**Hand-over after the customer visit: household robot vacuum**

The customer is a home-appliance importer. They want a round robot vacuum cleaner for flats with hard floors and fitted short-pile carpet. Their buyers are people who would rather not vacuum daily, many of them with pets, so expect hair.

**Volume and price.** 50,000 a year. Works cost should stay under 60 euros, since it sells in the lowest price class.

**Size.** It must run under sofas with 90 mm clear, be no more than 360 mm across, and turn on the spot between chair legs 450 mm apart. Mass up to 3 kg, so that anyone can carry it.

**Performance.** The label will say 14.4 V, 25 W. It must clean hard floor for 1.5 hours on a charge, travel at 0.25 m/s or better, and hold 0.4 litres of dust (about 200 g). The owner empties it, frees it of hair and changes the worn parts with at most a screwdriver.

**Behaviour.** It works unattended. It must not fall down stairs, must touch furniture softly and turn away, and must stop when lifted. Household appliance safety to IEC 60335-2-2 applies.

**What it must work with.** The customer keeps their present charging dock and magnetic boundary strip, which lies flat on the floor. The robot drives in nose first. Two sprung contacts stand 84 mm apart, 55 mm out from the face that stops the nose. Their tips are 13 mm above the floor when free. The dock supplies 19 V, 0.6 A and sends an infrared beacon.

**Who makes it.** An appliance maker with a press shop, die casting, machining, plastics moulding, painting and plating, electronics and final assembly. Regular suppliers cover rubber, textiles, springs, wire, motors, cells and fasteners.

# The design

### What the flat asks for

**1. Load cases.** I budget 2.6 kg, or 25.5 N. The centre of mass should lie about 56 mm ahead of the wheels, which stand 131 mm behind the castor. Each wheel then carries 25.5 × (131 − 56)/131/2 = 7.3 N and the castor 10.9 N. With a grip of 0.6, a wheel slips at 0.6 × 7.3 × 0.0335 = 0.15 N m, so the drive must give at least that.

**2. No turret.** The flat-topped body stands 79 mm high. A laser turret of even 15 mm would make 94 and stick under the sofa, and it would strain the cost aim. The robot finds its way by a bumper, seven infrared pairs behind a front window, and dock receivers.

### Wheels that follow the floor

**3. Trailing arms.** The roller and castor are fixed in height, so the wheels must give. Each wheel hangs on an arm 60.7 mm long that swings 28° and drops 27 mm. A motor on the wheel's own axis is the obvious alternative. With its encoder it would reach inward to 61 mm from the centre line, into a roller chamber that ends at 70.5. So the motor lies on the arm's pivot, the gears fill the arm, and the motor lead only twists.

**4. Wheel spring.** The arm should fold fully under the robot's weight, so that the ride height is fixed. The spring (1 mm wire, 52 slightly open coils, about 1.18 N/mm) is stretched 15 mm with the arm up. That gives 17.7 N on a 19.6 mm lever, or 17.7 × 19.6/59.8 = 5.8 N at the wheel, less than its 7.3 N. When the robot is lifted the wheel drops and works a microswitch.

**5. Wheel drive.** Three spur stages give 4 × 4 × 3.83 = 61.3:1.
- A 5 mN m motor gives 0.005 × 61.3 × 0.72 = 0.22 N m, above the slip limit.
- At 85 rpm the 67 mm wheel runs at 0.30 m/s.
- At the 0.7 N m peak the last pinion's teeth carry 0.7/(3.83 × 0.0048) = 38 N, about 44 MPa. That gear is nylon, which yields at about as much when moist, so the motor's current limit must come down; its neighbours are acetal.
- Standing weight alone loads the outer bronze bush with 7.3 × 22.6/14.9 = 11 N, or 0.23 MPa on 8 × 6 mm.

### From the skirting to the bin

**6. Sweeping.** The wheels leave room for a roller 136 mm long. Two side brushes reach about 73 mm from their axes, a little more once the floor flattens them, and so at least 20 mm past the body's widest point on each side. The roller carries two TPE blades and two bristle strips, set in a V that drives dirt toward an inlet 64 × 14 mm. A rubber scraper behind it stops what the roller misses.
- Roller: 8,500 rpm motor, belt 2:1 and gears 3:1. At 1,200 rpm it has about 0.04 N m, or 2 N at the tips.
- Side brushes: 26.9:1 from a 1.5 mN m motor, about 0.03 N m.

**7. Fan in the bin.** A fan in the chassis would need a second air joint that seals each time the bin goes home. With the fan behind the filter, inside the bin, only the dirt inlet needs a gasket there. The price is four sprung contacts, and a bin that can't be rinsed with its fan in place. The 48 mm impeller at 18,000 rpm has a rim speed of π × 0.048 × 300 = 45 m/s. I expect about 1.3 kPa, to be tested.

### Touching, seeing edges, docking

**8. Bumper.** It covers the front half, moves 4 mm and swings 1° each way on two slotted tabs, so that a hit on one flank trips the near light barrier. Two springs, squeezed 8 mm at rest, hold it out with about 3 N. The arms begin to unfold at (7.3 − 5.8) × 59.8/44 = 2 N a wheel, 4 N in all. The arms' own weight takes about a third off that, though a push at bumper height also presses the wheels down. A straight hit trips the barriers after about 1 mm, at 3 × 9/8 = 3.4 N. A low hit gets little of that help and may lift the body first, at 4 × 2/3 = 2.7 N, so softer bumper springs have to be worked out and tested; fully pressed, the springs reach 4.5 N.

**9. Stairs, strip and dock.** Three cliff sensors look down at the nose and flanks. The front one is 32 mm ahead of the castor, which leaves 0.1 s at full speed. Each board also has a Hall sensor for the boundary strip. The charging pads are 18 mm square and 84 mm apart, about 10 mm above the floor, so they press the dock's contacts down by 3 mm.

### Power and leads

**10. Pack.** The hard-floor budget is fan 12 W, roller 5, wheels 4, side brushes 1 and logic 1: 23 W. Four 2.5 Ah cells in series hold 14.4 × 2.5 = 36 Wh. Stacked two by two they fit under the main board and meet it through three spring pins, without leads.

**11. Wiring.** Leads plug in along the main board's edges, with slack at the bumper. The charging lead has a plug that fits no other socket. A fuse, a main switch, current-limited bridges and fan contacts that are dead while the bin is out serve the safety standard.

### Materials and processes at 50,000 a year

**12. Mouldings carry the cost aim.** One PC-ABS chassis moulding includes the wheel wells, battery bay, castor well and screw bosses, which in sheet metal would be many joined pieces. Its tall walls need 0.5° of draft, and its inside corners are rounded by 0.6 to 1.2 mm. The wheels, side brushes and roller use brushed motors; only the fan's is brushless.

**Making**
- PC-ABS moulded: chassis, deck.
- ABS moulded: bumper, side walls, bin, arm cases, wheel hubs, castor fork and roller, fan housing. The bumper is drawn forward, with slides for its flange, lip and tab holes.
- Acetal and nylon moulded: gears, side-brush cases, impeller.
- Polycarbonate moulded: window, cliff lenses, bin lid. Acrylic: top plate.
- TPE moulded: tyres, directly over their hubs, and roller blades.
- Extruded: roller core, scraper.
- Brass turned and hobbed: the pinions on the wheel and side-brush motors.
- Die-cut: gaskets, felt, filter mesh.
- Castor stem cold headed; charging pads stamped; springs coiled; window surround pressed in EPDM.
- Bought: motors, pack, HEPA filter, belt, bronze bushes, pins, switches, light barriers, contacts, bristles, screws.

**Assembly**
1. Fit pads, main switch, cliff sensors, light barriers, drop switches and castor to the chassis.
2. Lower in the roller unit and screw it down.
3. Lower in each arm, close it with its wheel housing, and hook the spring on through the housing's window.
4. Add side-brush drives, bay contacts and main board; plug in all leads but the button's and the sensor strip's, which follow with the deck and the bumper.
5. Fit deck and side walls, with screws from below.
6. Slide on the bumper with its springs; fit sleeves and screws.
7. Add battery, door, roller guard, side brushes and bin.

**Service.** The bin slides out at the rear and the filter lifts out. The roller guard opens by two finger latches. Each side brush has one screw, the battery door two.

### Check against the brief

- **360 mm across:** met by the body, 326 over the window surround; the side brushes' soft tufts sweep out to 370 or more and bend.
- **90 mm high:** met at rest, 79 with the arms folded, or 84 with the taller bin asked for below; how far drag on carpet lifts the tail is to be tested.
- **Turning in 450 mm:** met, 2 × (164 + 28) = 384; the tufts bend.
- **3 kg:** met by the estimate of 2.6.
- **14.4 V, 25 W:** voltage met by four cells in series. The 23 W on hard floor is a budget too near the limit to count as met; measure it, and carpet too, and slow the fan if either exceeds 25.
- **1.5 hours:** to be tested; 36/23 = 1.57 h with a new pack, but under 1.5 once it has lost 5%, so it needs cells above 2.5 Ah.
- **0.25 m/s:** met, 0.30.
- **0.4 litres:** missed. The dust room is about 0.45, and the filter tray takes 5.2 × 8.4 × 1.7 cm = 0.07, leaving just under 0.38. The bin and the body over it must grow 5 mm taller: 82 cm² × 0.5 cm adds 0.04, for just under 0.42, to be checked by filling a bin, but leaves the tail 6 mm to lift under the sofa instead of 11.
- **Emptying, hair and worn parts:** met for the bin, filter, roller, side brushes and pack, by hand or with a screwdriver. Missed at the castor and wheels: hair there must be picked out in place, and a new tyre means opening the body. The castor must pull out by hand, with a roller that unclips from its fork. The wheel wells must widen outward until an unscrewed wheel slides off its axle; how far, whether the side walls must move out too, and where their screws then go, has to be worked out.
- **Dock contacts:** met; the pads cover 47 to 65 mm behind the nose, and 43 to 61 with the bumper pressed in.
- **Dock's 19 V, 0.6 A:** voltage met, as the pack needs 16.8; charging at 0.55 A plus 1/19 = 0.05 A for the logic leaves nothing spare, so the charging current must be set lower.
- **Beacon, boundary strip, stairs ahead, soft touch, stop when lifted, unattended work, IEC 60335-2-2:** to be tested.
- **Stairs behind:** missed; nothing looks down there, so cliff sensors must be added behind the wheels.
- **50,000 a year:** to be tested in a pilot run.
- **60 euros:** not costed; that is due before release. The missing turret, brushed motors, moulded gears and one-piece chassis serve it.

Still open, except the last, which I accept:
- Drag above about 1.4 N a wheel starts to lift the body on its arms. Carpet drag must be measured, and the wheel springs softened to suit.
- The 22 mm castor will baulk at hard door strips. It must grow; the customer has to say how high the strips are.
- Nothing looks down behind, so reversing must stay on ground just crossed. Set down with its back to the stairs, it has crossed none, so it must start by driving forward. It can only back off the dock, so the manual must keep the dock well away from stairs. Neither rules out a fall: cliff sensors must be added behind the wheels.
- It charges only on the dock.

### Still to draw: dust, hair and stairs

The model below lacks the taller bin, the removable castor and wheels, and the rear cliff sensors. All hold up its release, because the brief asks for them.

design.py (build123d, millimetres) builds the pieces and their assembly, and ends with product, the parts list, where each made piece names the folder of its shop programs. Part 1 of 4:

FILE: design.py
"""Round robot vacuum cleaner with a rear dust bin. x forward, y left; it is drawn lifted, with both wheels hanging at z = 0."""
import functools
import math

from build123d import *
from build123d import SkipClean


SIDES = (1, -1)  # left, right
WALL = 2.8
FLOOR_T = 3
DECK_T = 3
PLATE_T = 3
BOARD_T = 1.6
DRAFT = 1  # degrees
CASE_DRAFT = 0.75  # on the walls of gear cases, fork and fan
DEEP_DRAFT = 0.5  # on tall walls, ribs and bores
FIT = 0.2  # play between mouldings
SHUT_DRAFT = 4  # on edges beside which the mould's halves shut on each other
CORNER_R, SMALL_R = 1.2, 0.8  # inside corners of the large and of the small mouldings, about half their wall
RIB_R = 0.6  # roots of thin ribs
BURIED = 0.05  # by which a root fillet runs out under a curved floor

# Body: a barrel over a bevel
TOP = 105
CREASE = 46  # where the barrel meets the bevel
UNDER = 36.5  # flat underside
FLOOR = UNDER + FLOOR_T
BODY_R = 162
BARREL_R = 80  # bulge of the wall
WAIST = (TOP + CREASE) / 2
FLAT_R = 129  # where the bevel meets the underside
SKIRT_R = 149  # lower edge of the white shells
RING_R = 146  # inner edge of their top flanges
FLANGE_T, FLANGE_ROOT = 1.5, 101.1  # thickness at the edge; height of the root
SEAM, SEAM_GAP = 127.5, 0.5  # side walls meet the bin fascia, degrees from the nose; gap
WALL_SCREWS = [(-47, 141.6), (-10, 141.6)]
WALL_TAB_Z = (49.5, 51.8)

# Chassis
CHASSIS_R = 148.6
NOSE_X, FLANK_Y = 143.5, 146.3  # the front half is set back for the bumper's stroke and swing
ARCH_X, ARCH_Z = (-58.5, -2), 43  # the underside is cut away outside each wheel
RIM_TOP = 47.5
REAR_TOWERS, FRONT_TOWERS = ([(x, s * y) for s in SIDES] for x, y in ((-76, 117), (55, 71)))  # carry the deck
TOWERS = REAR_TOWERS + FRONT_TOWERS
TOWER_TOP, TIE_T = 88, 2.3  # a tab of each side wall lies between the rear tower and the deck
FLOOR_RIBS = [((1.5, 32), (17, 19), 55), ((68, 92), (27, 29), 57), ((92, 123), (27, 29), 57), ((68, 92), (9, 11), 57), ((54, 56), (46, 67), 57),
              ((53, 55), (75, 97), 51), ((18, 20), (-1, 41), 55), ((82, 122), (57.5, 59.5), 47)]  # x, y, top
TOWER_TIES, GUIDE_TIE = [((-72, -67), (116, 118), 70), ((-77, -75), (105.5, 113), 80)], ((126.5, 129), (41.5, 44), 57)
CROSS_WALL = (2.4, 119, 64)  # thickness, length, top
SIDE_GUARDS, SIDE_GUARD_TOP = [(-1.5, 9, FLANK_Y), (-41, -16.5, CHASSIS_R)], 79  # x from, to, radius

# Deck, top plate and button
PLATE_R = 141
PLATE_PEG, PLATE_GAP = (-100, 0), 0.4
DECK_R = 150.5
DECK_TOP = TOP - PLATE_T
DECK_UNDER = DECK_TOP - DECK_T
RING_TOP, DECK_EDGE = 102.8, 100.9  # heights of the black ring at its inner and outer edge
DECK_RIBS = ((-52, -20, 12), (-92, -32, 32, 92))  # x of those across, y of those along
RIB_LOW = 91.5
RESTS = [(81, 150.3, 0.75), (97, 154, 0.15), (110, 154, 0.15), (123, 154, 0.15)]  # angle, outer radius, gap
APRON_END, APRON_LOW = 108, 80.5  # degrees from the nose; lower edge, which the sensor shrouds pass under
BUTTON_X = 119
BUTTON_D = 28
BEZEL_D = 31.4
BUTTON_TRAVEL = 0.3
BUTTON_FLANGE = DECK_UNDER - 0.4  # clear of the deck, so that no tolerance holds the key pressed
KEY_BOARD_Z = 89
KEY_SCREWS = [(0, 20), (0, -20)]  # from the button's axis

# Bumper
STROKE = 4
SWING = 1  # degrees each way: a hit on one flank turns it about the far sleeve, and trips the near barrier only
GAP_X, GAP_W = -0.3, 5.8  # the gap at each end: rear edge, width
CRANK, CRANK_Z = 3.2, (55, 63, 91, 99)  # its step, and the heights of its corners
TONGUE_X, TONGUE_Z = (-9, 8.3), (48, 100.3)  # behind the gap; measured at the skin
TONGUE_DEPTH, TONGUE_T = WALL + 2.6, 1.4  # under the skin, clear of the swinging bumper's end
PIP = (0.6, 76)  # x, z of the pip on the tongue
BAND_Z = 77  # middle of the window
BAND_END = 78.2  # centres of its round ends, degrees from the nose
BAND_R = 160.4  # its seat
SURROUND_R = 164
SURROUND_H, PANE_H, SIGHT_H = 13.5, 10.5, 8.5  # half heights
LIP_Z = 41.5
LIP_NOTCHES = [(56.5, 27, 44.4), (16.5, 21, 43.3)]  # angle, half width, height
LIP_BULGES = (0, 73.5, -73.5)  # angles
GUIDE, GUIDE_Z = (128, 36), (58, 60.4)  # slotted tabs
SLEEVE_D = 6
GUIDE_BOSS_D = 8.6  # the deck's bosses are wider than the slots, and hold the tabs down
RETURN_X, RETURN_Y, RETURN_Z = (122, 145), 50, 54  # return springs
SPIGOT_D, SPIGOT_L = 6.1, 11  # each spring grips a cross on the bumper, and comes in with it
BARRIER, BARRIER_Z = (120, 64), 48  # light barriers
BARRIER_EAR = 7.5  # from the peg to the screw
STRIP_R, STRIP_END, STRIP_Z = (143, 156), 72, 68  # sensor strip: radii, degrees, height
STRIP_SCREW = (141, 24)  # radius, angle
PAIRS, OPTICS_R, OPTICS_ASIDE = (-66, -42, -18, 0, 18, 42, 66), 153.6, 3.5  # infrared pairs: angles, radius, half their spacing
SHROUD_H, SHROUD_PEGS = 9.7, [(149, side * 4) for side in SIDES]

# Wheels and their arms. Gear stages are (module, pinion teeth, wheel teeth)
WHEEL_R = 33.5
WHEEL_W = 16.4
HUB_R = 29.5
TREAD_BLOCKS = 24
ARM_STAGES = [(0.6, 12, 48), (0.6, 13, 52), (0.8, 12, 46)]
SHIFT, WHEEL_SHIFT = 0.35, -0.45  # profile shifts of pinions and wheels; the difference leaves room for swelling and for moulded centres
ARM_X = [sum(m * (a + b) / 2 for m, a, b in ARM_STAGES[:k]) for k in range(4)]  # motor, two pins, axle
ARM = ARM_X[-1]
ARM_DROP = 38  # degrees below level when the wheel hangs
ARM_SWING = 28
PIVOT_X = 32
PIVOT_Z = WHEEL_R + ARM * math.sin(math.radians(ARM_DROP))
ARM_Y = 99  # inner face of the arm
ARM_ENDS = (15.3, 22.3)  # radii at the pivot and at the axle
CASE_H, ARM_LID_T = 15.5, 1.8
ARM_SCREWS = [(46, 17.6), (46, -17.6), (-12, 0)]
EAR_Y, EAR_R = 20, 3.5  # ears for the spring's pin and the stop
COLLAR_D, TRUNNION_D = 28.2, 8  # the arm's inner and outer journal
AXLE_D, AXLE_FLATS = 8, 6
WHEEL_Z = 17.8  # this and the next three along the axle, from the arm's inner face
BUSH_Z, BUSH_L, AXLE_SHOULDER = 15.3, 6, 23.6
TAIL_Z = (1.4, 5.4)  # bush of the axle's inner end
AXLE_END = 29
WELL_X, WELL_Y = (-68.2, 22.8, 50.1), (96.1, 120.9, 137.5)  # steps of the wheel well's outline
WELL_WALL = 2.4
WHEEL_SLOT = (-58.5, 27)
HOUSING_TOP = 97.3
HOUSING_SCREWS = [(-58, 90.5), (54, 84)]
SPRING_Y, ANCHOR = 107.5, (-56, 93)  # x, z of the steel pin that takes the spring's rear hook
ANCHOR_Y = SPRING_Y - 5  # where that pin begins
SPRING_WINDOW = (-61, 33)  # x from, to
DROP_SWITCH_Y, DROP_SWITCH_T = 96, 5.8
LEVER_REST, LEVER_PRESSED = 12.5, 3.6  # degrees

# Side brushes
BRUSH = (74, 112)
BRUSH_TEETH = (3, 0)
RECESS_R, RECESS_Z = 27.5, 43.5
HUB_D, HUB_Z = 24, (36.3, 42.7)
TUFT_ROOT = (25.2, 36.9)  # radius, height
TUFT_SLOPE = 36.5
TUFT_L = 59
TUFT_D = 3
TUFT_SET = 5.5  # depth of its hole
HUB_ARM_T = 4.7
BRUSH_SQUARE, SQUARE_END = 5.4, 39.4
SIDE_STAGES = [(0.5, 10, 48), (0.5, 10, 56)]
SIDE_X = [sum(m * (a + b) / 2 for m, a, b in SIDE_STAGES[::-1][:k]) for k in range(3)]  # output, pin, motor
SIDE_Z = RIM_TOP + FIT  # underside of the gear case
SIDE_TURN = 65  # degrees inward from the brush to its motor
SIDE_R, SIDE_H, SIDE_WALL = 17.2, 9.8, 1.6  # gear case
SIDE_EARS = [(39, 19.5), (39, -19.5), (52, 0)]
SIDE_SCREWS = [(11.6, 14.7), (11.6, -14.7)]
SIDE_PIN_Z = (-0.3, 10.2)  # floors of the blind seats that trap the middle gear's pin

# Castor
CASTOR_X = 107
TRAIL = 4
CASTOR_D, CASTOR_W = 22, 18
CASTOR_Z = 37
FORK_D = 35
FORK_Z = (32.5, 35, 52.3, 56)  # crown, rim, roof, top of the boss
CASTOR_WELL, CASTOR_TOP = 56.6, 78  # roof of its well, top of its bearing tube
CASTOR_BUSHES = (FORK_Z[3], CASTOR_TOP - 4)
STEM_D = 3.95
STEM_Z = (49, 50.5, CASTOR_TOP + 0.3, CASTOR_TOP + 3)  # foot, head, groove, tip

# Roller unit
ROLLER_X, ROLLER_Z = -30, 46
ROLLER_R = 20
ROLLER_HALF, CORE_HALF = 70.5, 68  # half lengths of the chamber and of the roller
HOOD_R = 21.5
DUCT_HALF, DUCT_Z = 32, (59, 73)
MOUTH_X = -66.8
RAMP = ((ROLLER_X - HOOD_R - 0.2, FLOOR), (MOUTH_X + 0.6, DUCT_Z[0]))  # foot and sill; it lies along the roller's throw
FUNNEL_T = 2.2
RAMP_SECTION = (*RAMP, (MOUTH_X, DUCT_Z[0]), (MOUTH_X, DUCT_Z[0] - 2.6), (RAMP[0][0] - 2.5, FLOOR))
RAMP_GATE = (RAMP[0][0] - 1.1, 0)  # under its foot
BLADE_LEAN = 20  # degrees: the tips of blades and bristles lead by this at the ends and trail in the middle, a V that drives dirt inward
TRAY_SCREWS = [(-61.3, 65), (-61.3, -65), (-0.5, 0)]
CASE_SCREWS = [(27.5, 5.8), (-17, 26)]
ROLLER_STAGE = (0.6, 12, 36)
PULLEYS = (32, 16)  # teeth
BELT_TEETH, BELT_PITCH, BELT_W = 55, 2, 6  # GT2
BELT_Z, BELT_SET = 11, 0.4  # its middle; the motor slides so far each way
GEARBOX_H, GEAR_COVER_T = 15.2, 2.1
ROLLER_MOTOR = (34, 24)  # from the roller's axis
CAP_SIZE, CAP_Y = 14, (72.9, 77.9)  # bearing cap
GUARD_X, GUARD_HALF, GUARD_LOW = (-66, 1), 92, 31.2
GUARD_HOOKS = [(-59.6, side * 80) for side in SIDES]  # at the rear of the guard
GUARD_LATCHES = [(-1.5, side * 54) for side in SIDES]  # at its front; a finger presses each back
HOOK_Z, BARB = 46, 0.8  # the ledge under the hooks; depth of every barb

# Battery, boards and sensors
BATTERY_X = 51.5
PACK, PACK_L = 37.4, 68  # four 18650 cells, two by two
BAY_TOP, PACK_PAD_T = 77.3, 2
PACK_CONTACTS, PACK_PITCH = (BATTERY_X, 24), 5.4  # spring pins under the main board; they meet pads on the pack
PACK_BLOCK = (6, 17)
DOOR_SIZE, DOOR_TOP = (49, 100), 42.7
DOOR_SCREWS = [(0, 43), (0, -43)]
BOARD_X, BOARD_HALF, BOARD_Z = (22, 104), 60, 84
BOARD_SCREWS = [(x, s * 28) for x in (40, 92) for s in SIDES]
SOCKETS = {  # on the main board's edges: x, y, the way the mouth faces, pins
    **{name: (BOARD_X[0], y, 180, pins) for name, y, pins in (("switch", 40, 2), ("bin", 8, 4), ("roller", -8, 2))},
    **{name: (BOARD_X[1], y, 0, pins) for name, y, pins in (("pads", 46, 2), ("front cliff", 34, 5), ("button", -30, 4), ("strip", -45, 9))},
    **{f"{hand} {name}": (x, side * BOARD_HALF, side * 90, pins) for hand, side in zip(("left", "right"), SIDES)
       for name, x, pins in (("wheel", 41, 6), ("drop", 62, 2), ("cliff", 73, 5), ("brush", 84, 2), ("barrier", 93, 3))}}
CLIFF_SOCKET, KEY_SOCKET, STRIP_SOCKET = (-8.7, 0), (0, -11), -9  # the last in degrees
CLIFFS = [(135, 0, 90), (37.6, 131.2, -16), (37.6, -131.2, 16)]  # x, y, turn
CLIFF_Z = (41.5, 49)  # foot of the lens, underside of the board
CLIFF_SCREW = 13
LENS_D, LENS_X = 6, 4  # emitter and receiver each stand in a black well of their own
SIGHT_D = 4.6  # the opening under each lens
PAD = (108, 42)  # charging pads
PAD_SIZE, PAD_T, PAD_TAB = 18, 0.4, 4
PANEL_X, PANEL_Y, PANEL_Z = (2.5, 22.5), (65, 91), 42.5  # recess of the main switch
ROCKER_Y = sum(PANEL_Y) / 2
CONTACT_Y, CONTACT_Z, CONTACT_SIZE = 85, 87, (12, 6)  # between the bay and the bin
FLANGE_X, FLANGE_W = (-66.2, -65.2), 16  # flange of the pin block, in a slot of the chassis

# Dust bin
BAY_X, BAY_HALF, BAY_HIGH = WELL_X[0], 104.2, 90
RAIL_Z = 45
BIN_X, BIN_HALF = BAY_X - 0.4, BAY_HALF - 0.4
BIN_R, BIN_RIM, BIN_WALL, BIN_FLOOR = 146.7, 93.6, 2.5, UNDER + 2
BIN_STEP, BIN_NOOK = (-93, 92.4), (-136.5, 14)  # room for the fascia's screws, and for the latch
BIN_PULL = 200
PARTITION_Y, PARTITION_T = 36.3, 2.4  # between the dust and the fan
LID_Z, LID_T, SEAL_T = 94.9, 2, 2
SKIDS = (-80, -40, 0, 40, 80)  # y of the ribs under the deck that keep the lid shut
HINGE, HINGE_Y, KNUCKLE_R = (-64.8, 94.3), 50, 2.6
LID_SWING = 270 + math.degrees(math.atan2(HINGE[0] - BIN_X - KNUCKLE_R, HINGE[1] - FLOOR))  # it folds over against the bin's front wall
LID_TAB_X, LID_TAB_T, LID_CATCH_Y = (-100, -94), 1.2, 92.8  # two spring arms of the fascia hook over these tabs
LID_CATCH_ROOT, LID_CATCH_OPEN = -123, 2.8  # x; degrees by which a thumb pushes each aside
FASCIA_SCREWS = [(-101, 98), (-101, -98), (-142, 8.2)]
FASCIA_TAB_Z = (54, 57.5)
VENT_Z, VENT_PANEL = 76.3, (193, 22.5)
VENT_H, VENT_PITCH = 2.7, 3.9
VENT_ROWS = [[(72, 90), (55, 69)], [(82, 93), (59, 79)]]  # ends of the slots in odd and even rows
VENT_STEP = 43  # to the inner group of slots
RELEASE_HALF, RELEASE_LOW = 22.3, 94.5
RELEASE_TRAVEL = 2.3
RELEASE_X = (-147.9, -145.9)  # its guide blade
RUNNER_H, RUNNER_W = 0.5, 3  # two runners on the blade bear on the corners of the bin's nook
RELEASE_SPRING_X, SHELF_Z = -151.6, 86
CATCH_X, CATCH_Z = -142.7, 97.2  # under the deck
LATCH_HALF, LATCH_LOW = 5, CATCH_Z - 3  # the release's hook

# Filter and fan
FILTER_X, FILTER_Y, FILTER_Z = (-124.8, -72.5), (-48, 82), 77  # the tray
FILTER_SIZE, PLEATS = (46, 76, 8), 32
FILTER_FOOT, FILTER_BAND = FILTER_Z + 1.9, (2, 3)  # the foam band round its frame: width, height
FILTER_SCREWS, TRAY_EAR_R = [(-116, -52), (-79.5, 40.6)], 3.8
FILTER_AT = (sum(FILTER_X) / 2, FILTER_Y[0] + 3.15 + FILTER_SIZE[1] / 2)
FAN, FAN_Z = (-99.2, 65.5), 61.3
FAN_EARS = [(21.5, 24), (-26.5, -19.5)]
SCROLL_H, COVER_T, GASKET_LAND = 11.5, 1.7, 0.4
# At 18000 rpm the rim runs at 45 m/s: about 1.3 kPa shut off, and near 6 litres a second through the clean filter
IMPELLER_D, EYE_D, BLADES = 48, 24, 9
TROUGH, MOTOR_WELL = 12, 26  # the volute goes down round the motor
TONGUE = 150  # degrees
OUTLET = (16.6, 8, (-18.6, 20.4), 62)  # notch in the scroll: width, depth, middle, turn
FOAM_T = 3  # gaskets at the inlet and the fan

# Motors: can diameter, length, boss diameter, boss height, shaft, shaft length, hole spacing, thread
MOTOR_370 = (24.4, 30.8, 6.4, 1.6, 2, 8, 17, 3)
MOTOR_500 = (32, 19.5, 6.2, 1.5, 2, 7.5, 17, 2.5)
MOTOR_395 = (27.7, 47, 10, 2, 2.3, 12, 16, 2.5)
MOTOR_2418 = (24.4, 18, 6.4, 1.6, 2, 11, 16, 2)
MOTOR_THREAD = 4  # depth of the tapped holes
PIN_D, PIN_SEAT = 2, 1.97  # steel pins, and their seats in plastics; each is knurled, or trapped between two blind holes
PIN_FOOT, PIN_ROOF = 0.6, 17.4  # floors of the blind seats that trap the gear pins, which may be 16.5 long
PIN_RISE = 1.5  # the second gear reaches up to the lid, so its pin stands higher, for a full seat there
LEAD_IN, SEAT_LAND = 0.3, 2.8
BUSH_GRIP = 0.09  # by which the seat of a sintered bush is smaller
PINION_BORE = 2  # reamed H7
KNURL = 0.018  # by which a motor's shaft is raised at its end
HUB_GRIP = 0.07  # by which an acetal hub is smaller than the knurled shaft
PILOT = {2.9: 2.3, 2.2: 1.7}  # thread-forming screws in plastics
CLEAR = {2.9: 3.3, 2.2: 2.5}
BOSS_D = {2.9: 5.8, 2.2: 4.4}


# ---------------------------------------------------------------- outlines and features

def polar(r, angle, centre=(0, 0)):
    return centre[0] + r * math.cos(math.radians(angle)), centre[1] + r * math.sin(math.radians(angle))


def lean(height, draft=DEEP_DRAFT):
    return abs(height) * math.tan(math.radians(draft))


def facing_up(face):
    return face if face.normal_at().Z > 0 else -face


def outline(*corners):
    """A closed sketch through corners (x, y) or (x, y, fillet radius); ("arc", x, y) bows the next side through that point."""
    ring, edges = [*corners, corners[0]], []
    for k, here in enumerate(corners):
        if here[0] != "arc" and ring[k + 1][0] == "arc":
            edges.append(Edge.make_three_point_arc(here[:2], ring[k + 1][1:], ring[k + 2][:2]))
        elif here[0] != "arc":
            edges.append(Edge.make_line(here[:2], ring[k + 1][:2]))
    face = Face(Wire(edges))
    for x, y, radius in (c for c in corners if len(c) == 3 and c[0] != "arc" and c[2]):
        face = face.fillet_2d(radius, [face.vertices().sort_by_distance((x, y, 0))[0]])
    return facing_up(face)


def rect(x0, x1, y0, y1, r=0):
    with BuildSketch(mode=Mode.PRIVATE) as sketch:
        with Locations(((x0 + x1) / 2, (y0 + y1) / 2)):
            RectangleRounded(abs(x1 - x0), abs(y1 - y0), r) if r else Rectangle(abs(x1 - x0), abs(y1 - y0))
    return sketch.face()


def oblong(length, width, at=(0, 0), r=0):
    return rect(at[0] - length / 2, at[0] + length / 2, at[1] - width / 2, at[1] + width / 2, r)


def disc(d, at=(0, 0)):
    with BuildSketch(mode=Mode.PRIVATE) as sketch:
        with Locations(at):
            Circle(d / 2)
    return sketch.face()


def hull(*circles):
    """The band round circles (x, y, r), listed anticlockwise."""
    ways = [math.degrees(math.atan2(b[1] - a[1], b[0] - a[0]) - math.acos((a[2] - b[2]) / math.dist(a[:2], b[:2])))
            for a, b in zip(circles, [*circles[1:], circles[0]])]
    corners = []
    for k, (x, y, r) in enumerate(circles):
        start, sweep = ways[k - 1], (ways[k] - ways[k - 1]) % 360
        corners += [polar(r, start, (x, y)), ("arc", *polar(r, start + sweep / 2, (x, y))), polar(r, start + sweep, (x, y))]
    return outline(*corners)


def inset(face, by):
    return facing_up(Face(face.outer_wire().offset_2d(-by, kind=Kind.INTERSECTION)))


def flipped(face, side):
    return face if side > 0 else facing_up(face.mirror(Plane.XZ))


def drafted(face, z0, z1, draft=DRAFT, on=Plane.XY):
    """The face extruded from z0 to z1, narrowing on its way."""
    way = Vector(0, 0, abs(z1 - z0))
    solid = Solid.extrude_taper(face, way, draft) if draft else Solid.extrude(face, way)
    return (solid if (solid.center().Z > 0) == (z1 > z0) else solid.mirror(Plane.XY)).moved(on.location * Pos(0, 0, z0))


def rounded(face, z0, z1, r, draft=DRAFT):
    """As drafted, with a radius on the edge at z1."""
    solid = drafted(face, z0, z1, draft)
    return solid.fillet(r, solid.faces().sort_by(Axis.Z)[-1 if z1 > z0 else 0].edges())


def softened(face, r):
    """The outline with no outside corner sharper than r."""
    return facing_up(Face(inset(face, r).outer_wire().offset_2d(r)))


def inside_edges(shape, low=-math.inf, high=math.inf):
    """The sharp inside corners whose middle lies between two heights."""
    sides = {}
    for face in shape.faces():
        for edge in face.edges().filter_by(lambda edge: edge.length > 0 and low - 0.01 < (edge @ 0.5).Z < high + 0.01):
            sides.setdefault(edge, []).append(face.normal_at(edge @ 0.5))
    return ShapeList(edge for edge, normals in sides.items() if normals[0].cross(normals[-1]).dot(edge % 0.5) < -0.5)


def pad(face, z0, z1, draft=DRAFT, on=Plane.XY):
    add(drafted(face, z0, z1, draft, on))


def pocket(face, z0, z1, draft=DRAFT, on=Plane.XY):
    add(drafted(face, z0, z1, draft, on), mode=Mode.SUBTRACT)


def bore(d, z0, z1, at=(0, 0), draft=0):
    pocket(disc(d, at), z0, z1, draft)


def fence(face, wall, z0, z1, inner=None, draft=DEEP_DRAFT):
    """A wall that stands on z0 along the inside of an outline, thinner at its top."""
    return drafted(face, z0, z1, draft) - drafted(inner or inset(face, wall - lean(z1 - z0, draft)), z1, z0, draft)


def turned(*profile, at=(0, 0), arc=360, start=0):
    """A profile of (r, z) corners revolved about an upright axis."""
    solid = Solid.revolve(Plane.XZ * outline(*profile), arc, Axis.Z)
    return solid.rotate(Axis.Z, start).moved(Pos(*at))


def column(d, root, tip, at=(0, 0)):
    """A round post that is d across at its tip."""
    return drafted(disc(d + 2 * lean(tip - root), at), root, tip, DEEP_DRAFT)


def post(d, root, tip, at=(0, 0)):
    add(column(d, root, tip, at))


def pilot_hole(screw, mouth, floor, at=(0, 0)):
    """The cored hole for a thread-forming screw, with its lead-in."""
    way, r = math.copysign(1, floor - mouth), PILOT[screw] / 2
    return turned((0, mouth), (r + 0.35, mouth), (r, mouth + way * 0.4), (r - lean(floor - mouth), floor), (0, floor), at=at)


def pilot(screw, mouth, floor, at=(0, 0)):
    add(pilot_hole(screw, mouth, floor, at), mode=Mode.SUBTRACT)


def seat_hole(d, mouth, floor, at=(0, 0), draft=CASE_DRAFT):
    """A hole that grips or guides, with its lead-in; a deep one has draft down to a straight land."""
    way, r, lead = math.copysign(1, floor - mouth), d / 2, LEAD_IN * 1.5
    taper = max(abs(floor - mouth) - lead - SEAT_LAND, 0)
    throat = [(r + lean(taper, draft), mouth + way * lead)] * (taper > 0) + [(r, mouth + way * (lead + taper))]
    return turned((0, mouth), (r + LEAD_IN, mouth), *throat, (r, floor), (0, floor), at=at)


def seat(d, mouth, floor, at=(0, 0), draft=CASE_DRAFT):
    add(seat_hole(d, mouth, floor, at, draft), mode=Mode.SUBTRACT)


def bosses(root, tip, places, screw=2.9, depth=10, back=None, d=None):
    """Screw bosses; tall ones are cored from the level back."""
    floor, d = tip - math.copysign(depth, tip - root), d or BOSS_D[screw]
    add([drafted(disc(d + 2 * lean(tip - root), at), root, tip, DEEP_DRAFT) for at in places])
    cores = [drafted(disc(d - 2.2, at), back, floor - math.copysign(1.5, tip - root), DEEP_DRAFT) for at in places if back is not None]
    add([pilot_hole(screw, tip, floor, at) for at in places] + cores, mode=Mode.SUBTRACT)


def spur(module, teeth, shift, turn=0):
    """Involute teeth of 20 degrees, one of them at the angle turn; each is 0.07 modules thin."""
    pitch_r = module * teeth / 2
    base, tip, root = pitch_r * math.cos(math.radians(20)), pitch_r + module * (1 + shift), pitch_r - module * (1.25 - shift)
    involute = lambda r: math.tan(math.acos(base / r)) - math.acos(base / r)
    half = lambda r: math.degrees((math.pi / 2 + 2 * shift * math.tan(math.radians(20)) - 0.07) / teeth + involute(pitch_r) - involute(max(r, base)))
    low = max(base, root)
    middle = low + 0.4 * (tip - low)
    corners = []
    for k in range(teeth):
        flank = lambda r, side: polar(r, turn + 360 * k / teeth + side * half(r))
        foot = [root] * (low - root > 0.05)
        corners += [*(flank(r, -1) for r in foot), flank(low, -1), ("arc", *flank(middle, -1)), flank(tip, -1)]
        corners += [flank(tip, 1), ("arc", *flank(middle, 1)), flank(low, 1), *(flank(r, 1) for r in foot)]
    return outline(*corners)


def pinion_of(stage, toward):
    return spur(stage[0], stage[1], SHIFT, toward)


def wheel_of(stage, toward):
    return spur(stage[0], stage[2], WHEEL_SHIFT, toward + 180 / stage[2])


def dish_gear(stage, hub_d, face, web):
    """Cores a wheel between its rim and its hub."""
    rim = stage[0] * (stage[2] / 2 - 1.6) - 1.6
    add(turned((hub_d / 2, face), (rim, face), (rim - 0.3, web), (hub_d / 2 + 0.3, web)), mode=Mode.SUBTRACT)


ALONG_X = Plane.YZ  # sketches in (y, z), extruded along +x
ALONG_Y = Plane.XZ  # sketches in (x, z), extruded along -y


def skin_r(z, depth=0):
    return BODY_R - BARREL_R + math.sqrt((BARREL_R - depth) ** 2 - (z - WAIST) ** 2)


BEVEL = (CREASE - UNDER) / (skin_r(CREASE) - FLAT_R)


def bevel_z(r):
    return UNDER + BEVEL * (r - FLAT_R)


SKIRT_Z = bevel_z(SKIRT_R + 1.4)
FLANGE_R = skin_r(FLANGE_ROOT, WALL)


def above_bevel(lift=0, knee=0):
    return turned((0, UNDER + lift), (FLAT_R, UNDER + lift, knee), (170, bevel_z(170) + lift), (170, TOP), (0, TOP))


def barrel(depth, z0=CREASE, z1=TOP):
    return turned((0, z0), (skin_r(z0, depth), z0), ("arc", BODY_R - depth, WAIST), (skin_r(z1, depth), z1), (0, z1))


def shell(start, arc, foot=((SKIRT_R + 1.4, SKIRT_Z), (SKIRT_R, SKIRT_Z), (SKIRT_R, 45.6))):
    """A sector of the white wall with its top flange and lower bevel."""
    return turned((RING_R, TOP), (skin_r(TOP), TOP, 0.8), ("arc", BODY_R, WAIST), (skin_r(CREASE), CREASE), *foot, (skin_r(47.7, WALL), 47.7, CORNER_R),
                  ("arc", BODY_R - WALL, WAIST), (FLANGE_R, FLANGE_ROOT, CORNER_R), (RING_R, TOP - FLANGE_T), arc=arc, start=start)


def band(*section):
    """A section of (r, height over the window's middle) run round the window's outline."""
    moved = lambda sign: [(c[0], BAND_Z + sign * c[1], *c[2:]) for c in section]
    whole = [moved(1)[1:-1] + moved(-1)[-2:0:-1]] if section[0][1] == 0 else [moved(1), moved(-1)]
    end = Solid.revolve(Plane.XZ * outline(*moved(1)), 180, Axis((0, 0, BAND_Z), (1, 0, 0))).rotate(Axis.Z, -BAND_END)
    return end.fuse(*(turned(*corners, arc=2 * BAND_END, start=-BAND_END) for corners in whole), end.mirror(Plane.XZ))


def gap_edge(x, far):
    """All that lies between the cranked line at x and the line at far, seen from the side."""
    z0, z1, z2, z3 = CRANK_Z
    return outline((x, 30), (x, z0, 8), (x - CRANK, z1, 8), (x - CRANK, z2, 8), (x, z3, 8), (x, 110), (far, 110), (far, 30))


# ---------------------------------------------------------------- places that pieces share

def arm_place(side):
    way = polar(1, 180 + ARM_DROP)
    return Plane((PIVOT_X, side * ARM_Y, PIVOT_Z), (way[0], 0, way[1]), (0, side, 0)).location


def side_place(side):
    return Location((BRUSH[0], side * BRUSH[1], SIDE_Z), (0, 0, -side * SIDE_TURN))


def spot(place, x=0, y=0, z=0):
    return tuple((place * Pos(x, y, z)).position)


UPPER_PEG, LOWER_PEG = (polar(EAR_Y, ARM_DROP + turn, (PIVOT_X, PIVOT_Z)) for turn in (90, -90))
RAISED_AXLE = polar(ARM, 180 + ARM_DROP - ARM_SWING, (PIVOT_X, PIVOT_Z))
DROP_SWITCH_X = LOWER_PEG[0] + EAR_R + 5.45 + 10.8 * math.sin(math.radians(LEVER_PRESSED))
DROP_SWITCH_Z = LOWER_PEG[1] - 2.9
GEARBOX = Location((ROLLER_X, -ROLLER_HALF, ROLLER_Z), (90, 0, 0))
PULLEY_R = [teeth * BELT_PITCH / (2 * math.pi) for teeth in PULLEYS]
BELT_SPAN = 30.58  # centre distance of the 110 belt
IDLER_R = ROLLER_STAGE[0] * (ROLLER_STAGE[1] + ROLLER_STAGE[2]) / 2
ROLLER_MOTOR_R = math.hypot(*ROLLER_MOTOR)
IDLER_TURN = math.degrees(math.atan2(*ROLLER_MOTOR[::-1]) + math.acos((IDLER_R ** 2 + ROLLER_MOTOR_R ** 2 - BELT_SPAN ** 2) / (2 * IDLER_R * ROLLER_MOTOR_R)))
IDLER = polar(IDLER_R, IDLER_TURN)
BELT_TURN = math.degrees(math.atan2(ROLLER_MOTOR[1] - IDLER[1], ROLLER_MOTOR[0] - IDLER[0]))
BELT_SLANT = math.asin((PULLEY_R[0] - PULLEY_R[1]) / BELT_SPAN)
BELT_RUN = BELT_SPAN * math.cos(BELT_SLANT)
COVER_SCREWS = [polar(14.7, 150, IDLER), polar(15.2, 75, ROLLER_MOTOR), polar(15.2, -55, ROLLER_MOTOR)]


# ---------------------------------------------------------------- body

def chassis_outline(less=0):
    r, flank, x = CHASSIS_R - less, FLANK_Y - less, ARCH_X[1]
    y = math.sqrt(r ** 2 - (x - 4) ** 2)
    return outline((x - 4, -y), (x, -flank), ("arc", NOSE_X - less, 0), (x, flank), (x - 4, y), ("arc", -r, 0))


def well_outline():
    (x0, x1, x2), (y0, y1, y2) = WELL_X, WELL_Y
    return outline((x0, y0), (x2, y0, 3.2), (x2, y1, 3.2), (x1, y1, 1), (x1, y2, 3.2), (x0, y2, 8))


def saddles():
    """The two bores in which the left wheel arm pivots."""
    return [drafted(disc(d + 0.3, (PIVOT_X, PIVOT_Z)), 1 - y, -y - WELL_WALL - 0.3, 0, ALONG_Y)
            for d, y in ((COLLAR_D, WELL_Y[0]), (TRUNNION_D, WELL_Y[1] - WELL_WALL))]


def mirrored(places):
    return [(x, side * y) for side in SIDES for x, y in places]


def paired(solids):
    return [*solids, *(solid.mirror(Plane.XZ) for solid in solids)]


def both_sides(builder):
    return paired(builder.solids())


def cliff_plane(x, y, turn):
    return Plane((x, y, 0), (*polar(1, turn), 0), (0, 0, 1))


def cliff_wells(*place):
    """The black wall between the two keeps the emitter's light from the receiver. Their mouths clear the gate on each lens's rim."""
    r, sight, (foot, top) = LENS_D / 2, SIGHT_D / 2, CLIFF_Z
    return [turned((0, UNDER), (sight, UNDER), (sight + 0.1, foot), (r + 0.02, foot), (r + 0.12, top - 2.2), (r + 0.48, top - 1.6), (r + 0.5, top), (0, top),
                   at=polar(way * LENS_X, place[2], place[:2])) for way in (1, -1)]


def cliff_holder(*place):
    pad(hull((LENS_X, 0, 5.2), (-LENS_X, 0, 5.2)), UNDER, CLIFF_Z[1], on=cliff_plane(*place))


def latch_slot(x, y):
    return rect(x - 3.6, x + 3, y - 5.4, y + 5.4)


def dish(r, centre=(0, 0)):
    """The room inside a round rim, over the floor and the bevel."""
    room = (drafted(disc(2 * r, centre), RIM_TOP, FLOOR, DEEP_DRAFT) & above_bevel(FLOOR_T - 0.5)).solid()
    return room.fillet(CORNER_R, room.edges().filter_by(lambda edge: FLOOR + 1 < (edge @ 0.5).Z < RIM_TOP - 1 and edge.length > r / 2))


def rooted(feature, r=CORNER_R, floor=FLOOR, knee=FLAT_R + 0.5 / BEVEL):
    """A wall or post on a floor that rises into the bevel at the radius knee."""
    box, z, top = feature.bounding_box(), floor - BURIED, RIM_TOP - BURIED
    ground = turned((0, 0), (200, 0), (200, top), (knee + (top - z) / BEVEL, top), (knee, z, 2), (0, z))
    patch = ground & drafted(rect(box.min.X - 2 * r, box.max.X + 2 * r, box.min.Y - 2 * r, box.max.Y + 2 * r), UNDER + 1, TOP, 0)
    joined = (patch + feature).solid()
    return joined.fillet(r, inside_edges(joined, z, top))


def rib(x, y, top):
    return drafted(rect(*x, *y), UNDER, top, DEEP_DRAFT)


def bin_bay():
    spread = lean(BAY_HIGH - UNDER)
    return drafted(rect(-170, BAY_X + spread, -BAY_HALF - spread, BAY_HALF + spread, CORNER_R + spread), BAY_HIGH, UNDER, DEEP_DRAFT)


def rear_walls():
    """The wheel wells, the walls of the bin's bay, and the rear towers."""
    well = fence(well_outline(), WELL_WALL, UNDER, PIVOT_Z, softened(inset(well_outline(), WELL_WALL - lean(PIVOT_Z - UNDER)), 1.6))
    holders = [rib((BAY_X + 1, FLANGE_X[1] + 2.2), (CONTACT_Y + way * 6.2, CONTACT_Y + way * 8.6), BAY_HIGH) for way in (1, -1)]  # for the flange of the bay contacts
    with BuildPart(mode=Mode.PRIVATE) as rear:
        add([rib((-101, BAY_X + WELL_WALL), (-BAY_HALF - WELL_WALL, BAY_HALF + WELL_WALL), BAY_HIGH), *paired([well])])
        fillet(inside_edges(rear, high=PIVOT_Z - 1), CORNER_R)
        add(rooted(rear.part + [column(10.4, UNDER, TOWER_TOP, at) for at in REAR_TOWERS], 1), mode=Mode.REPLACE)
        add(paired([rib(*sizes) for sizes in TOWER_TIES]) + holders)
        fillet(inside_edges(rear).filter_by(lambda edge: abs(edge.center().Z - PIVOT_Z) > 0.01), RIB_R)
        housing = drafted(rect(BAY_X - 0.6, BAY_X + 5, WELL_Y[0] - 0.8, 110), BAY_HIGH, PIVOT_Z)  # room for the wheel housing
        add([bin_bay(), *paired([housing])], mode=Mode.SUBTRACT)
    return rear.part

@functools.cache
def make_chassis():
    plan, panel, door = chassis_outline(), rect(*PANEL_X, *PANEL_Y, 3), oblong(*DOOR_SIZE, (BATTERY_X, 0), 5)
    bay, nose = oblong(PACK + 1.6, PACK_L + 3, (BATTERY_X, 0), 3), plan.edges().sort_by(Axis.X)[-1]
    left = lambda places: [at for at in places if at[1] > 0]
    side_bosses = [  # screw, place, top, depth of the pilot
        *((2.9, at, PIVOT_Z, 10) for at in HOUSING_SCREWS),
        *((2.9, spot(side_place(1), *ear)[:2], SIDE_Z + SIDE_H - 2, 13) for ear in SIDE_EARS),
        (2.2, (BARRIER[0] - BARRIER_EAR, BARRIER[1]), BARRIER_Z, 8),
        (2.9, TRAY_SCREWS[0], ROLLER_Z, 8.2),
        (2.2, BOARD_SCREWS[2], BOARD_Z, 8),
        (2.2, polar(CLIFF_SCREW, CLIFFS[1][2], CLIFFS[1][:2]), CLIFF_Z[1], 6.5)]
    middle_bosses = [(2.9, TRAY_SCREWS[2], ROLLER_Z, 8.2), (2.2, (CLIFFS[0][0], CLIFF_SCREW), CLIFF_Z[1], 6.5)]
    door_boss, ribbed = (BATTERY_X + DOOR_SCREWS[0][0], DOOR_SCREWS[0][1]), (HOUSING_SCREWS[1], BOARD_SCREWS[2])
    with BuildPart() as posts:  # on the left; mirrored to the right
        add([rooted(column(BOSS_D[screw], UNDER, top, at), SMALL_R) for screw, at, top, _ in side_bosses if at not in ribbed])
        post(BOSS_D[2.2], BAY_TOP + 1, BOARD_Z, BOARD_SCREWS[0])
        post(BOSS_D[2.9], DOOR_TOP, DOOR_TOP + 10.5, door_boss)
        add(rooted(column(13, UNDER, GUIDE_Z[0] - 0.2, GUIDE)))
        for at in WALL_SCREWS:
            post(9, UNDER, WALL_TAB_Z[0], at)
        post(4, UNDER, BARRIER_Z, BARRIER)
        pad(disc(2, BARRIER), BARRIER_Z, BARRIER_Z + 1.5)
        for y in (DROP_SWITCH_Y - 3.25, DROP_SWITCH_Y + 3.25):
            post(3.6, UNDER, DROP_SWITCH_Z, (DROP_SWITCH_X, y))
            pad(disc(1.9, (DROP_SWITCH_X, y)), DROP_SWITCH_Z, DROP_SWITCH_Z + 5.5, DEEP_DRAFT)
    with BuildPart() as walls:
        add(rooted(rounded(disc(2 * (RECESS_R + WALL), BRUSH), UNDER, RECESS_Z + WALL, 2.4)) & drafted(chassis_outline(1), UNDER, SIDE_Z, 0))
        post(17, RECESS_Z, SIDE_Z, BRUSH)
        cliff_holder(*CLIFFS[1])
        for x, y in left(GUARD_HOOKS):
            pad(oblong(5.8, 11.6, (x + 1.1, y), 1), UNDER, HOOK_Z)
        pad(rect(11, 19, 143.2, 149.4, 1), RIM_TOP, RIM_TOP + 2)  # holds the bumper's end down
        add(drafted(rect(ARCH_X[0] - 2.4, ARCH_X[1] + 2.4, WELL_Y[2] - 2, 150), UNDER, ARCH_Z + 2.4) & drafted(chassis_outline(1), UNDER, RIM_TOP, 0))  # roof of the arch
        pad(rect(-101, BAY_X + 1, BAY_HALF - 3, BAY_HALF + 1), RAIL_Z - 2, RAIL_Z)  # bin rail
        add(rib(*GUIDE_TIE))
        for x0, x1, r in SIDE_GUARDS:  # stand behind the white walls
            guard = turned((r - 3.2, 43), (r - 0.5, 43), (r - 0.9, SIDE_GUARD_TOP), (r - 2.7, SIDE_GUARD_TOP), arc=40, start=75)
            add(guard & drafted(rect(x0, x1, 130, 160), UNDER, SIDE_GUARD_TOP + 1, DEEP_DRAFT))
        x, y = RETURN_X[0], RETURN_Y  # cradle of a return spring, with a flared mouth and a ramp
        flare = [(0, 3.85), (3.4, 3.85), (7.4, 5.6), (9, 5.6)]
        add(drafted(outline((x - 2, y - 5.6), (x + 3, y - 5.6), (x + 7.4, y - 7), (x + 7.4, y + 7), (x + 3, y + 5.6), (x - 2, y + 5.6)), UNDER, RETURN_Z + 4, DEEP_DRAFT)
            - drafted(outline(*((x + u, y - v) for u, v in flare), *((x + u, y + v) for u, v in flare[::-1])), RETURN_Z + 4, UNDER, DEEP_DRAFT))
        add(drafted(oblong(8.4, 1.4, (x + 3.2, y)), UNDER, RETURN_Z - 3.5, DEEP_DRAFT)
            - drafted(outline((x + 3.4, RETURN_Z - 3.5), (x + 8, RETURN_Z - 6), (x + 8, RETURN_Z), (x + 3.4, RETURN_Z)), -y - 2, -y + 2, 0, ALONG_Y))
    with BuildPart() as cores:
        for screw, at, top, depth in side_bosses:
            add(pilot_hole(screw, top, top - depth, at))
            if screw == 2.9 and top > PIVOT_Z - 1:
                pad(disc(3.6, at), UNDER, top - depth - 1.5, DEEP_DRAFT)
        add([pilot_hole(2.2, BOARD_Z, BAY_TOP + 1, BOARD_SCREWS[0]), pilot_hole(2.9, DOOR_TOP, DOOR_TOP + 9, door_boss)])
        for at in left(TOWERS):  # screw well; the front tower has a socket for the deck's boss
            add(turned((0, UNDER), (3.85, UNDER), (3.35, TOWER_TOP - WALL), (CLEAR[2.9] / 2, TOWER_TOP - WALL), (CLEAR[2.9] / 2, TOWER_TOP),
                       (BOSS_D[2.9] / 2 + 0.15, TOWER_TOP),
                       (BOSS_D[2.9] / 2 + 0.7, TOWER_TOP + 1.5), (0, TOWER_TOP + 1.5), at=at))
        pad(disc(9.6, GUIDE), UNDER, GUIDE_Z[0] - 2.4, DEEP_DRAFT)
        pad(disc(SLEEVE_D + FIT, GUIDE), GUIDE_Z[0] - 2.4, GUIDE_Z[0], 0)
        for at in WALL_SCREWS:
            pad(disc(6.6, at), UNDER, RIM_TOP)
            pad(disc(CLEAR[2.9], at), RIM_TOP, WALL_TAB_Z[0], 0)
        add(rounded(disc(2 * RECESS_R, BRUSH), UNDER, RECESS_Z, SMALL_R))
        pad(disc(12.2, BRUSH), SIDE_Z, RECESS_Z)
    with BuildPart() as openings:
        y0, y1, y2 = WELL_Y[0] + WELL_WALL + 0.15, WELL_Y[1] - WELL_WALL - 0.15, WELL_Y[2] - WELL_WALL - 0.15
        x1 = WELL_X[1] - WELL_WALL - 0.15
        pad(outline((WHEEL_SLOT[0], y0, 1), (WHEEL_SLOT[1], y0, 1), (WHEEL_SLOT[1], y1, 1), (x1, y1, 3.2), (x1, y2, 1), (WHEEL_SLOT[0], y2, 1)), RIM_TOP,
            UNDER, DEEP_DRAFT)
        add(saddles())
        pad(rect(45.5, 51.5, 94, 103.5), PIVOT_Z, DROP_SWITCH_Z)  # for the drop switch
        pad(rect(-120, BAY_X + 0.3, BAY_HALF - 4, BAY_HALF + 0.3), UNDER, RAIL_Z - 2)
        for way in (1, -1):
            pad(oblong(1.4, PAD_TAB + 0.3, (PAD[0] + way * (PAD_SIZE / 2 + 0.6), PAD[1])), FLOOR, UNDER, 0)
        for x, y in left(GUARD_HOOKS):
            pad(oblong(2.8, 8.7, (x + 1.35, y)), HOOK_Z, UNDER, DEEP_DRAFT)
        for at in left(GUARD_LATCHES):
            pad(latch_slot(*at), FLOOR, UNDER, 0)
        pad(rect(*ARCH_X, y2 - 1, 160), UNDER, ARCH_Z, 3)
        add(cliff_wells(*CLIFFS[1]))
    with BuildPart() as bays:  # battery bay, switch panel, castor well
        add([rounded(door, UNDER, DOOR_TOP, CORNER_R), rounded(bay, UNDER, BAY_TOP, CORNER_R, DEEP_DRAFT), rounded(panel, UNDER, PANEL_Z, SMALL_R)])
        pad(oblong(PACK_BLOCK[0] + 1.2, PACK_BLOCK[1] + 1.2, PACK_CONTACTS), BAY_TOP + WALL, BAY_TOP, 4)
        pad(oblong(12.9, 19.2, (sum(PANEL_X) / 2, ROCKER_Y)), PANEL_Z, PANEL_Z + 1.5, 0)
        add(rounded(disc(FORK_D + 2, (CASTOR_X, 0)), UNDER, CASTOR_WELL, CORNER_R))  # its wall takes a knock off the stem
        pad(disc(6.6, (CASTOR_X, 0)), CASTOR_WELL, CASTOR_TOP, DEEP_DRAFT)
        for mouth, floor in ((CASTOR_WELL, CASTOR_BUSHES[0] + 4), (CASTOR_TOP, CASTOR_BUSHES[1])):  # two sintered bushes 4 x 8 x 4, each against a shoulder
            add(seat_hole(8 - BUSH_GRIP, mouth, floor, (CASTOR_X, 0)))
    with BuildPart() as slots:  # roller slot, duct, bin contacts, front cliff sensor
        pad(oblong(2 * HOOD_R, 2 * ROLLER_HALF, (ROLLER_X, 0)), FLOOR, UNDER, 0)
        pad(rect(ROLLER_X - 13, ROLLER_X + 18, -ROLLER_HALF - 20.5, 0, 2), FLOOR, UNDER, 0)
        pad(rect(ROLLER_X - CAP_SIZE / 2 - 0.5, ROLLER_X + CAP_SIZE / 2 + 0.5, 0, CAP_Y[1] + 0.4), FLOOR, UNDER, 0)
        pad(rect(RAMP_GATE[0] - 1.1, ROLLER_X, -2, 2), FLOOR, FLOOR - 1, 0)  # clears the gate of the duct's ramp
        pad(oblong(8, 2 * DUCT_HALF + 21, (BAY_X + 1, 0)), BAY_HIGH, DUCT_Z[0] - 4)
        pad(oblong(8, CONTACT_SIZE[0] + 0.2, (BAY_X + 1, CONTACT_Y)), BAY_HIGH, CONTACT_Z - CONTACT_SIZE[1] / 2, DEEP_DRAFT)
        pad(rect(FLANGE_X[0] - 0.08, FLANGE_X[1] + 0.12, CONTACT_Y - 10, CONTACT_Y + 10), BAY_HIGH, CONTACT_Z - CONTACT_SIZE[1] / 2, DEEP_DRAFT)
        add([*cliff_wells(*CLIFFS[0]), *(pilot_hole(screw, top, top - depth, at) for screw, at, top, depth in middle_bosses)])
    with BuildPart() as middle:
        cliff_holder(*CLIFFS[0])
        add([rooted(column(BOSS_D[screw], UNDER, top, at), SMALL_R) for screw, at, top, _ in middle_bosses])
    with BuildPart() as chassis:
        # dish with a low rim, open at the rear for the bin
        pad(plan, RIM_TOP, UNDER, DEEP_DRAFT)
        add(dish(nose.radius - 2.4, (nose.arc_center.X, 0)), mode=Mode.SUBTRACT)
        add(dish(CHASSIS_R - 2.4) & drafted(rect(-BODY_R, ARCH_X[1] - 4, -BODY_R, BODY_R), UNDER, TOP, 0), mode=Mode.SUBTRACT)
        # humps over what is fitted from below, and the walls and ribs that tie them
        roots = lambda: inside_edges(chassis).filter_by(lambda edge: edge.center().X > ARCH_X[1])
        add([rounded(inset(door, -WALL), UNDER, DOOR_TOP + WALL, 2.4), rounded(inset(bay, -WALL), UNDER, BAY_TOP + WALL, 3.6, DEEP_DRAFT),
             rounded(inset(panel, -2), UNDER, PANEL_Z + 1.5, 1.5), rounded(disc(FORK_D + 2 + 2 * WALL, (CASTOR_X, 0)), UNDER, CASTOR_WELL + WALL, 3.6),
             column(11.6, CASTOR_WELL, CASTOR_TOP, (CASTOR_X, 0)), *(column(10.4, UNDER, TOWER_TOP + 1.5, at) for at in FRONT_TOWERS),
             drafted(oblong(*CROSS_WALL[:2], (BOARD_SCREWS[-1][0], 0)), UNDER, CROSS_WALL[2], DEEP_DRAFT)])
        fillet(roots(), CORNER_R)
        add([column(BOSS_D[screw], UNDER, top, place) for screw, at, top, _ in side_bosses if at in ribbed for place in mirrored([at])])
        fillet(roots(), SMALL_R)
        add(paired([rib(*sizes) for sizes in FLOOR_RIBS]))
        fillet(roots(), RIB_R)
        add(bin_bay(), mode=Mode.SUBTRACT)
        add([rear_walls(), *middle.solids(), *both_sides(walls), *both_sides(posts)])
        # the bevel, and the room of the side walls' lower edge
        add(above_bevel() - (drafted(disc(330), RIM_TOP, UNDER, 0) - drafted(plan, RIM_TOP, UNDER, DEEP_DRAFT)), mode=Mode.INTERSECT)
        add([*bays.solids(), *slots.solids(), *both_sides(cores), *both_sides(openings)], mode=Mode.SUBTRACT)
    return chassis.part


def make_deck():
    (across, along), notch = DECK_RIBS, RELEASE_HALF + 5
    with BuildPart() as deck:
        add(turned((0, DECK_TOP), (PLATE_R + PLATE_GAP, DECK_TOP), (PLATE_R + PLATE_GAP + 0.05, RING_TOP), (DECK_R, DECK_EDGE), (DECK_R, DECK_UNDER - 0.5),
                   (PLATE_R + 4, DECK_UNDER), (0, DECK_UNDER)))
        # apron behind the bumper and the side walls
        add(turned((DECK_R - 3.2, DECK_UNDER), (DECK_R - 0.4, DECK_UNDER), (DECK_R - 0.7, APRON_LOW), (DECK_R - 2.9, APRON_LOW), arc=2 * APRON_END,
                   start=-APRON_END))
        fillet(inside_edges(deck, DECK_UNDER - 0.25, DECK_UNDER), CORNER_R)
        pad(disc(BEZEL_D, (BUTTON_X, 0)), DECK_TOP, TOP)
        add([drafted(oblong(1.8, along[-1] - along[0] + 4, (x, 0)), DECK_UNDER, RIB_LOW) for x in across]
            + [drafted(rect(across[0] - 2, across[-1] + 2, y - 0.9, y + 0.9), DECK_UNDER, RIB_LOW) for y in along])
        ramp = drafted(outline((-122, DECK_UNDER), (-112, LID_Z + LID_T + 0.1), (-60, LID_Z + LID_T + 0.1), (-60, DECK_UNDER)), -100, 100, 0, ALONG_Y)
        add([drafted(rect(-118, -72, y - 0.7, y + 0.7), DECK_UNDER, LID_Z) & ramp for y in SKIDS])
        add(paired([fence(oblong(SPRING_WINDOW[1] - SPRING_WINDOW[0] + 6, 13, (sum(SPRING_WINDOW) / 2, SPRING_Y), 2.5), 1.6, DECK_UNDER,
                          HOUSING_TOP + 0.15)]))  # closes the wheel housing's window
        bosses(DECK_UNDER, GUIDE_Z[1] + 0.2, mirrored([GUIDE]), back=DECK_TOP, d=GUIDE_BOSS_D)
        bosses(DECK_UNDER, TOWER_TOP, FRONT_TOWERS, depth=11)
        bosses(DECK_UNDER, TOWER_TOP + TIE_T, REAR_TOWERS, depth=9)
        bosses(DECK_UNDER, KEY_BOARD_Z + BOARD_T, [(BUTTON_X + x, y) for x, y in KEY_SCREWS], 2.2, 8)
        fillet(inside_edges(deck, DECK_UNDER, DECK_UNDER) + inside_edges(deck, RIB_LOW, DECK_UNDER - 1).filter_by(GeomType.LINE), RIB_R)
        with BuildPart(mode=Mode.PRIVATE) as left:
            for angle, reach, gap in RESTS:  # under the flanges of the white shells
                under_flange = turned((RING_R, DECK_UNDER - 0.5), (FLANGE_R, DECK_UNDER - 0.5), (FLANGE_R, FLANGE_ROOT - gap), (RING_R, TOP - FLANGE_T - gap),
                                      arc=6, start=angle - 3)
                add(under_flange & drafted(rect(RING_R + 2, reach, -2, 2).rotate(Axis.Z, angle), DECK_UNDER - 0.5, TOP))
        add(both_sides(left))
        pocket(outline((-160, -notch), (-math.sqrt((RING_R - 1) ** 2 - notch ** 2), -notch), ("arc", 1 - RING_R, 0),
                       (-math.sqrt((RING_R - 1) ** 2 - notch ** 2), notch), (-160, notch)), TOP, CATCH_Z, DEEP_DRAFT)  # notch for the bin release
        pad(rect(CATCH_X - 1.8, CATCH_X, -10, 10), DECK_UNDER + 0.5, CATCH_Z)  # and its catch
        bore(BUTTON_D + 0.5, DECK_UNDER, TOP, (BUTTON_X, 0), DRAFT)
        pocket(oblong(5.6, 3.3, PLATE_PEG, 1.5), DECK_TOP, DECK_UNDER)
    return deck.part


def make_top_plate():
    with BuildPart() as plate:
        add(turned((0, DECK_TOP), (PLATE_R, DECK_TOP), (PLATE_R - 0.05, TOP, 0.5), (0, TOP)))
        bore(BEZEL_D + PLATE_GAP, DECK_TOP, TOP, (BUTTON_X, 0))
        pad(disc(3, PLATE_PEG), DECK_TOP, DECK_TOP - 2, 3)
    return plate.part


def make_button():
    r, foot = BUTTON_D / 2, KEY_BOARD_Z + BOARD_T + 5
    with BuildPart() as button:
        add(turned((0, TOP), (r - 0.1, TOP, 0.6), (r, BUTTON_FLANGE, RIB_R), (r + 2, BUTTON_FLANGE), (r + 2, BUTTON_FLANGE - 1.4), (r - 1.5, BUTTON_FLANGE - 1.4),
                   (r - 1.7, TOP - 2.2, SMALL_R), (1.4, TOP - 2.2, SMALL_R), (1.3, foot), (0, foot)))
    return button.part


def shelf(y, width, z, x0, x1, on=ALONG_X, nose=0):
    """A level tab, z = (under, over) thick at its tip x1, that grows from inside the wall at x0; its last stretch may be a tapered nose."""
    grown, end = lean(x1 - nose - x0), x1 - nose
    tab = drafted(rect(y - width / 2 - grown, y + width / 2 + grown, z[0] - grown, z[1] + grown), x0, end, DEEP_DRAFT, on)
    return (tab + drafted(rect(y - width / 2, y + width / 2, *z), end, x1, 25, on) if nose else tab) & barrel(WALL / 2)


def tongue_block(x0, x1):
    """What lies between the edges of the left tongue, which close in on their way from the skin."""
    return drafted(rect(x0, x1, *TONGUE_Z), -BODY_R, -140, SHUT_DRAFT, ALONG_Y)


@functools.cache
def make_left_side_wall():
    edge, back_edge = (Plane((0, BODY_R, 0), (*polar(1, turn), 0), (*polar(1, turn - 90), 0)) for turn in (-0.6, 0.6))  # drafted along y
    with SkipClean(), BuildPart() as wall:
        add(shell(85, SEAM - 85 - math.degrees(SEAM_GAP / 2 / BODY_R)))
        # a tongue lies behind the gap, under the bumper
        tongue = tongue_block(*TONGUE_X)
        ahead = drafted(gap_edge(GAP_X - 1.5, 30), -5, 25, 0, back_edge)
        add((barrel(WALL / 2) - barrel(TONGUE_DEPTH + 0.6)) & tongue & ahead)
        pocket(gap_edge(GAP_X, 30), -5, 25, 0, edge)
        add((barrel(TONGUE_DEPTH) - barrel(TONGUE_DEPTH + TONGUE_T)) & tongue & ahead)
        fillet(inside_edges(wall, TONGUE_Z[0] + 2, TONGUE_Z[1] - 1), RIB_R)
        pocket(disc(3.4, PIP) - disc(1.4, PIP), -BODY_R, -(BODY_R - TONGUE_DEPTH - 0.5), 0, ALONG_Y)
        for x, y in WALL_SCREWS:
            add(shelf(x, 8, (WALL_TAB_Z[0] + 0.06, WALL_TAB_Z[1] - 0.04), -BODY_R, -(y - 3.9), ALONG_Y, 1.1))
            bore(CLEAR[2.9], WALL_TAB_Z[0] - 0.3, WALL_TAB_Z[1] + 0.3, (x, y))
        bore(6.6, UNDER, RIM_TOP, WALL_SCREWS[0], DRAFT)
        x, y = REAR_TOWERS[0]
        add(shelf(x, 8, (TOWER_TOP + 0.08, TOWER_TOP + TIE_T - 0.08), -145, -(y - 4.4), ALONG_Y, 1.1))
        bore(CLEAR[2.9], TOWER_TOP - 0.3, TOWER_TOP + TIE_T + 0.3, (x, y))
    return wall.part


def make_right_side_wall():
    return mirror(make_left_side_wall(), Plane.XZ)


def make_battery_door():
    plan = oblong(DOOR_SIZE[0] - 1, DOOR_SIZE[1] - 0.5, r=4.8)
    depth = DOOR_TOP - UNDER
    with BuildPart() as door:
        add(rounded(plan, 0, depth, SMALL_R))
        add(rounded(inset(plan, 1.7), depth, 2, SMALL_R), mode=Mode.SUBTRACT)
        for at in DOOR_SCREWS:
            post(9, 0, depth, at)
            bore(6.4, 0, depth - 2.2, at, DRAFT)
            bore(CLEAR[2.9], 0, depth, at)
    return door.part


def make_battery_pad():
    with BuildPart() as cushion:
        pad(rect(-10, 10, -28, 12, 2), 0, PACK_PAD_T, 0)
    return cushion.part


def pad_section(folded):
    """A charging pad and its two tabs, seen from the side."""
    x, t, high = PAD_SIZE / 2 + PAD_T, PAD_T, FLOOR_T
    if folded:
        half = [(x, 0, t), (x, high, t), (x - 2.6, high), (x - 2.6, high + t), (x + t, high + t, 2 * t), (x + t, -t, 2 * t)]
    else:
        tip = high - t + math.pi / 2 * 1.5 * t + 2.6 - t
        half = [(x, 0, t), (x, tip), (x + t, tip), (x + t, -t, 2 * t)]
    return outline(*half, *((-c[0], *c[1:]) for c in half[::-1]))


def make_charging_pad(folded=True):
    with BuildPart() as contact:
        pad(oblong(PAD_SIZE, PAD_SIZE, r=2), -PAD_T, 0, 0)
        pad(pad_section(folded), -PAD_TAB / 2, PAD_TAB / 2, 0, ALONG_Y)
    return contact.part


def make_cliff_lens():
    high, r = CLIFF_Z[1] - CLIFF_Z[0] - FIT, LENS_D / 2
    with BuildPart() as lens:  # a cup that the board keeps in its well; its mouth clears the solder
        add(turned((0, 0), (r - 0.13, 0), (r, high), (r - 0.65, high), (r - 1, high - 0.6), (r - 1.1, 1.2), (0, 1.2)))
    return lens.part


def board(plan, holes, d, pegs=(), peg_d=PIN_D):
    with BuildPart() as laminate:
        pad(plan, 0, BOARD_T, 0)
        for at in holes:
            bore(d, 0, BOARD_T, at)
        for at in pegs:
            bore(peg_d, 0, BOARD_T, at)
    return laminate.part


def make_main_board():
    return board(rect(*BOARD_X, -BOARD_HALF, BOARD_HALF, 3), BOARD_SCREWS, 2.4, [(PACK_CONTACTS[0], PACK_CONTACTS[1] + k * PACK_PITCH) for k in (-1, 0, 1)], 1.75)


def make_button_board():
    return board(oblong(20, 50, r=2), KEY_SCREWS, 2.4)


def make_cliff_board():
    return board(rect(-12.5, CLIFF_SCREW + 3.5, -5.5, 5.5, 1), [(CLIFF_SCREW, 0)], 2.4)
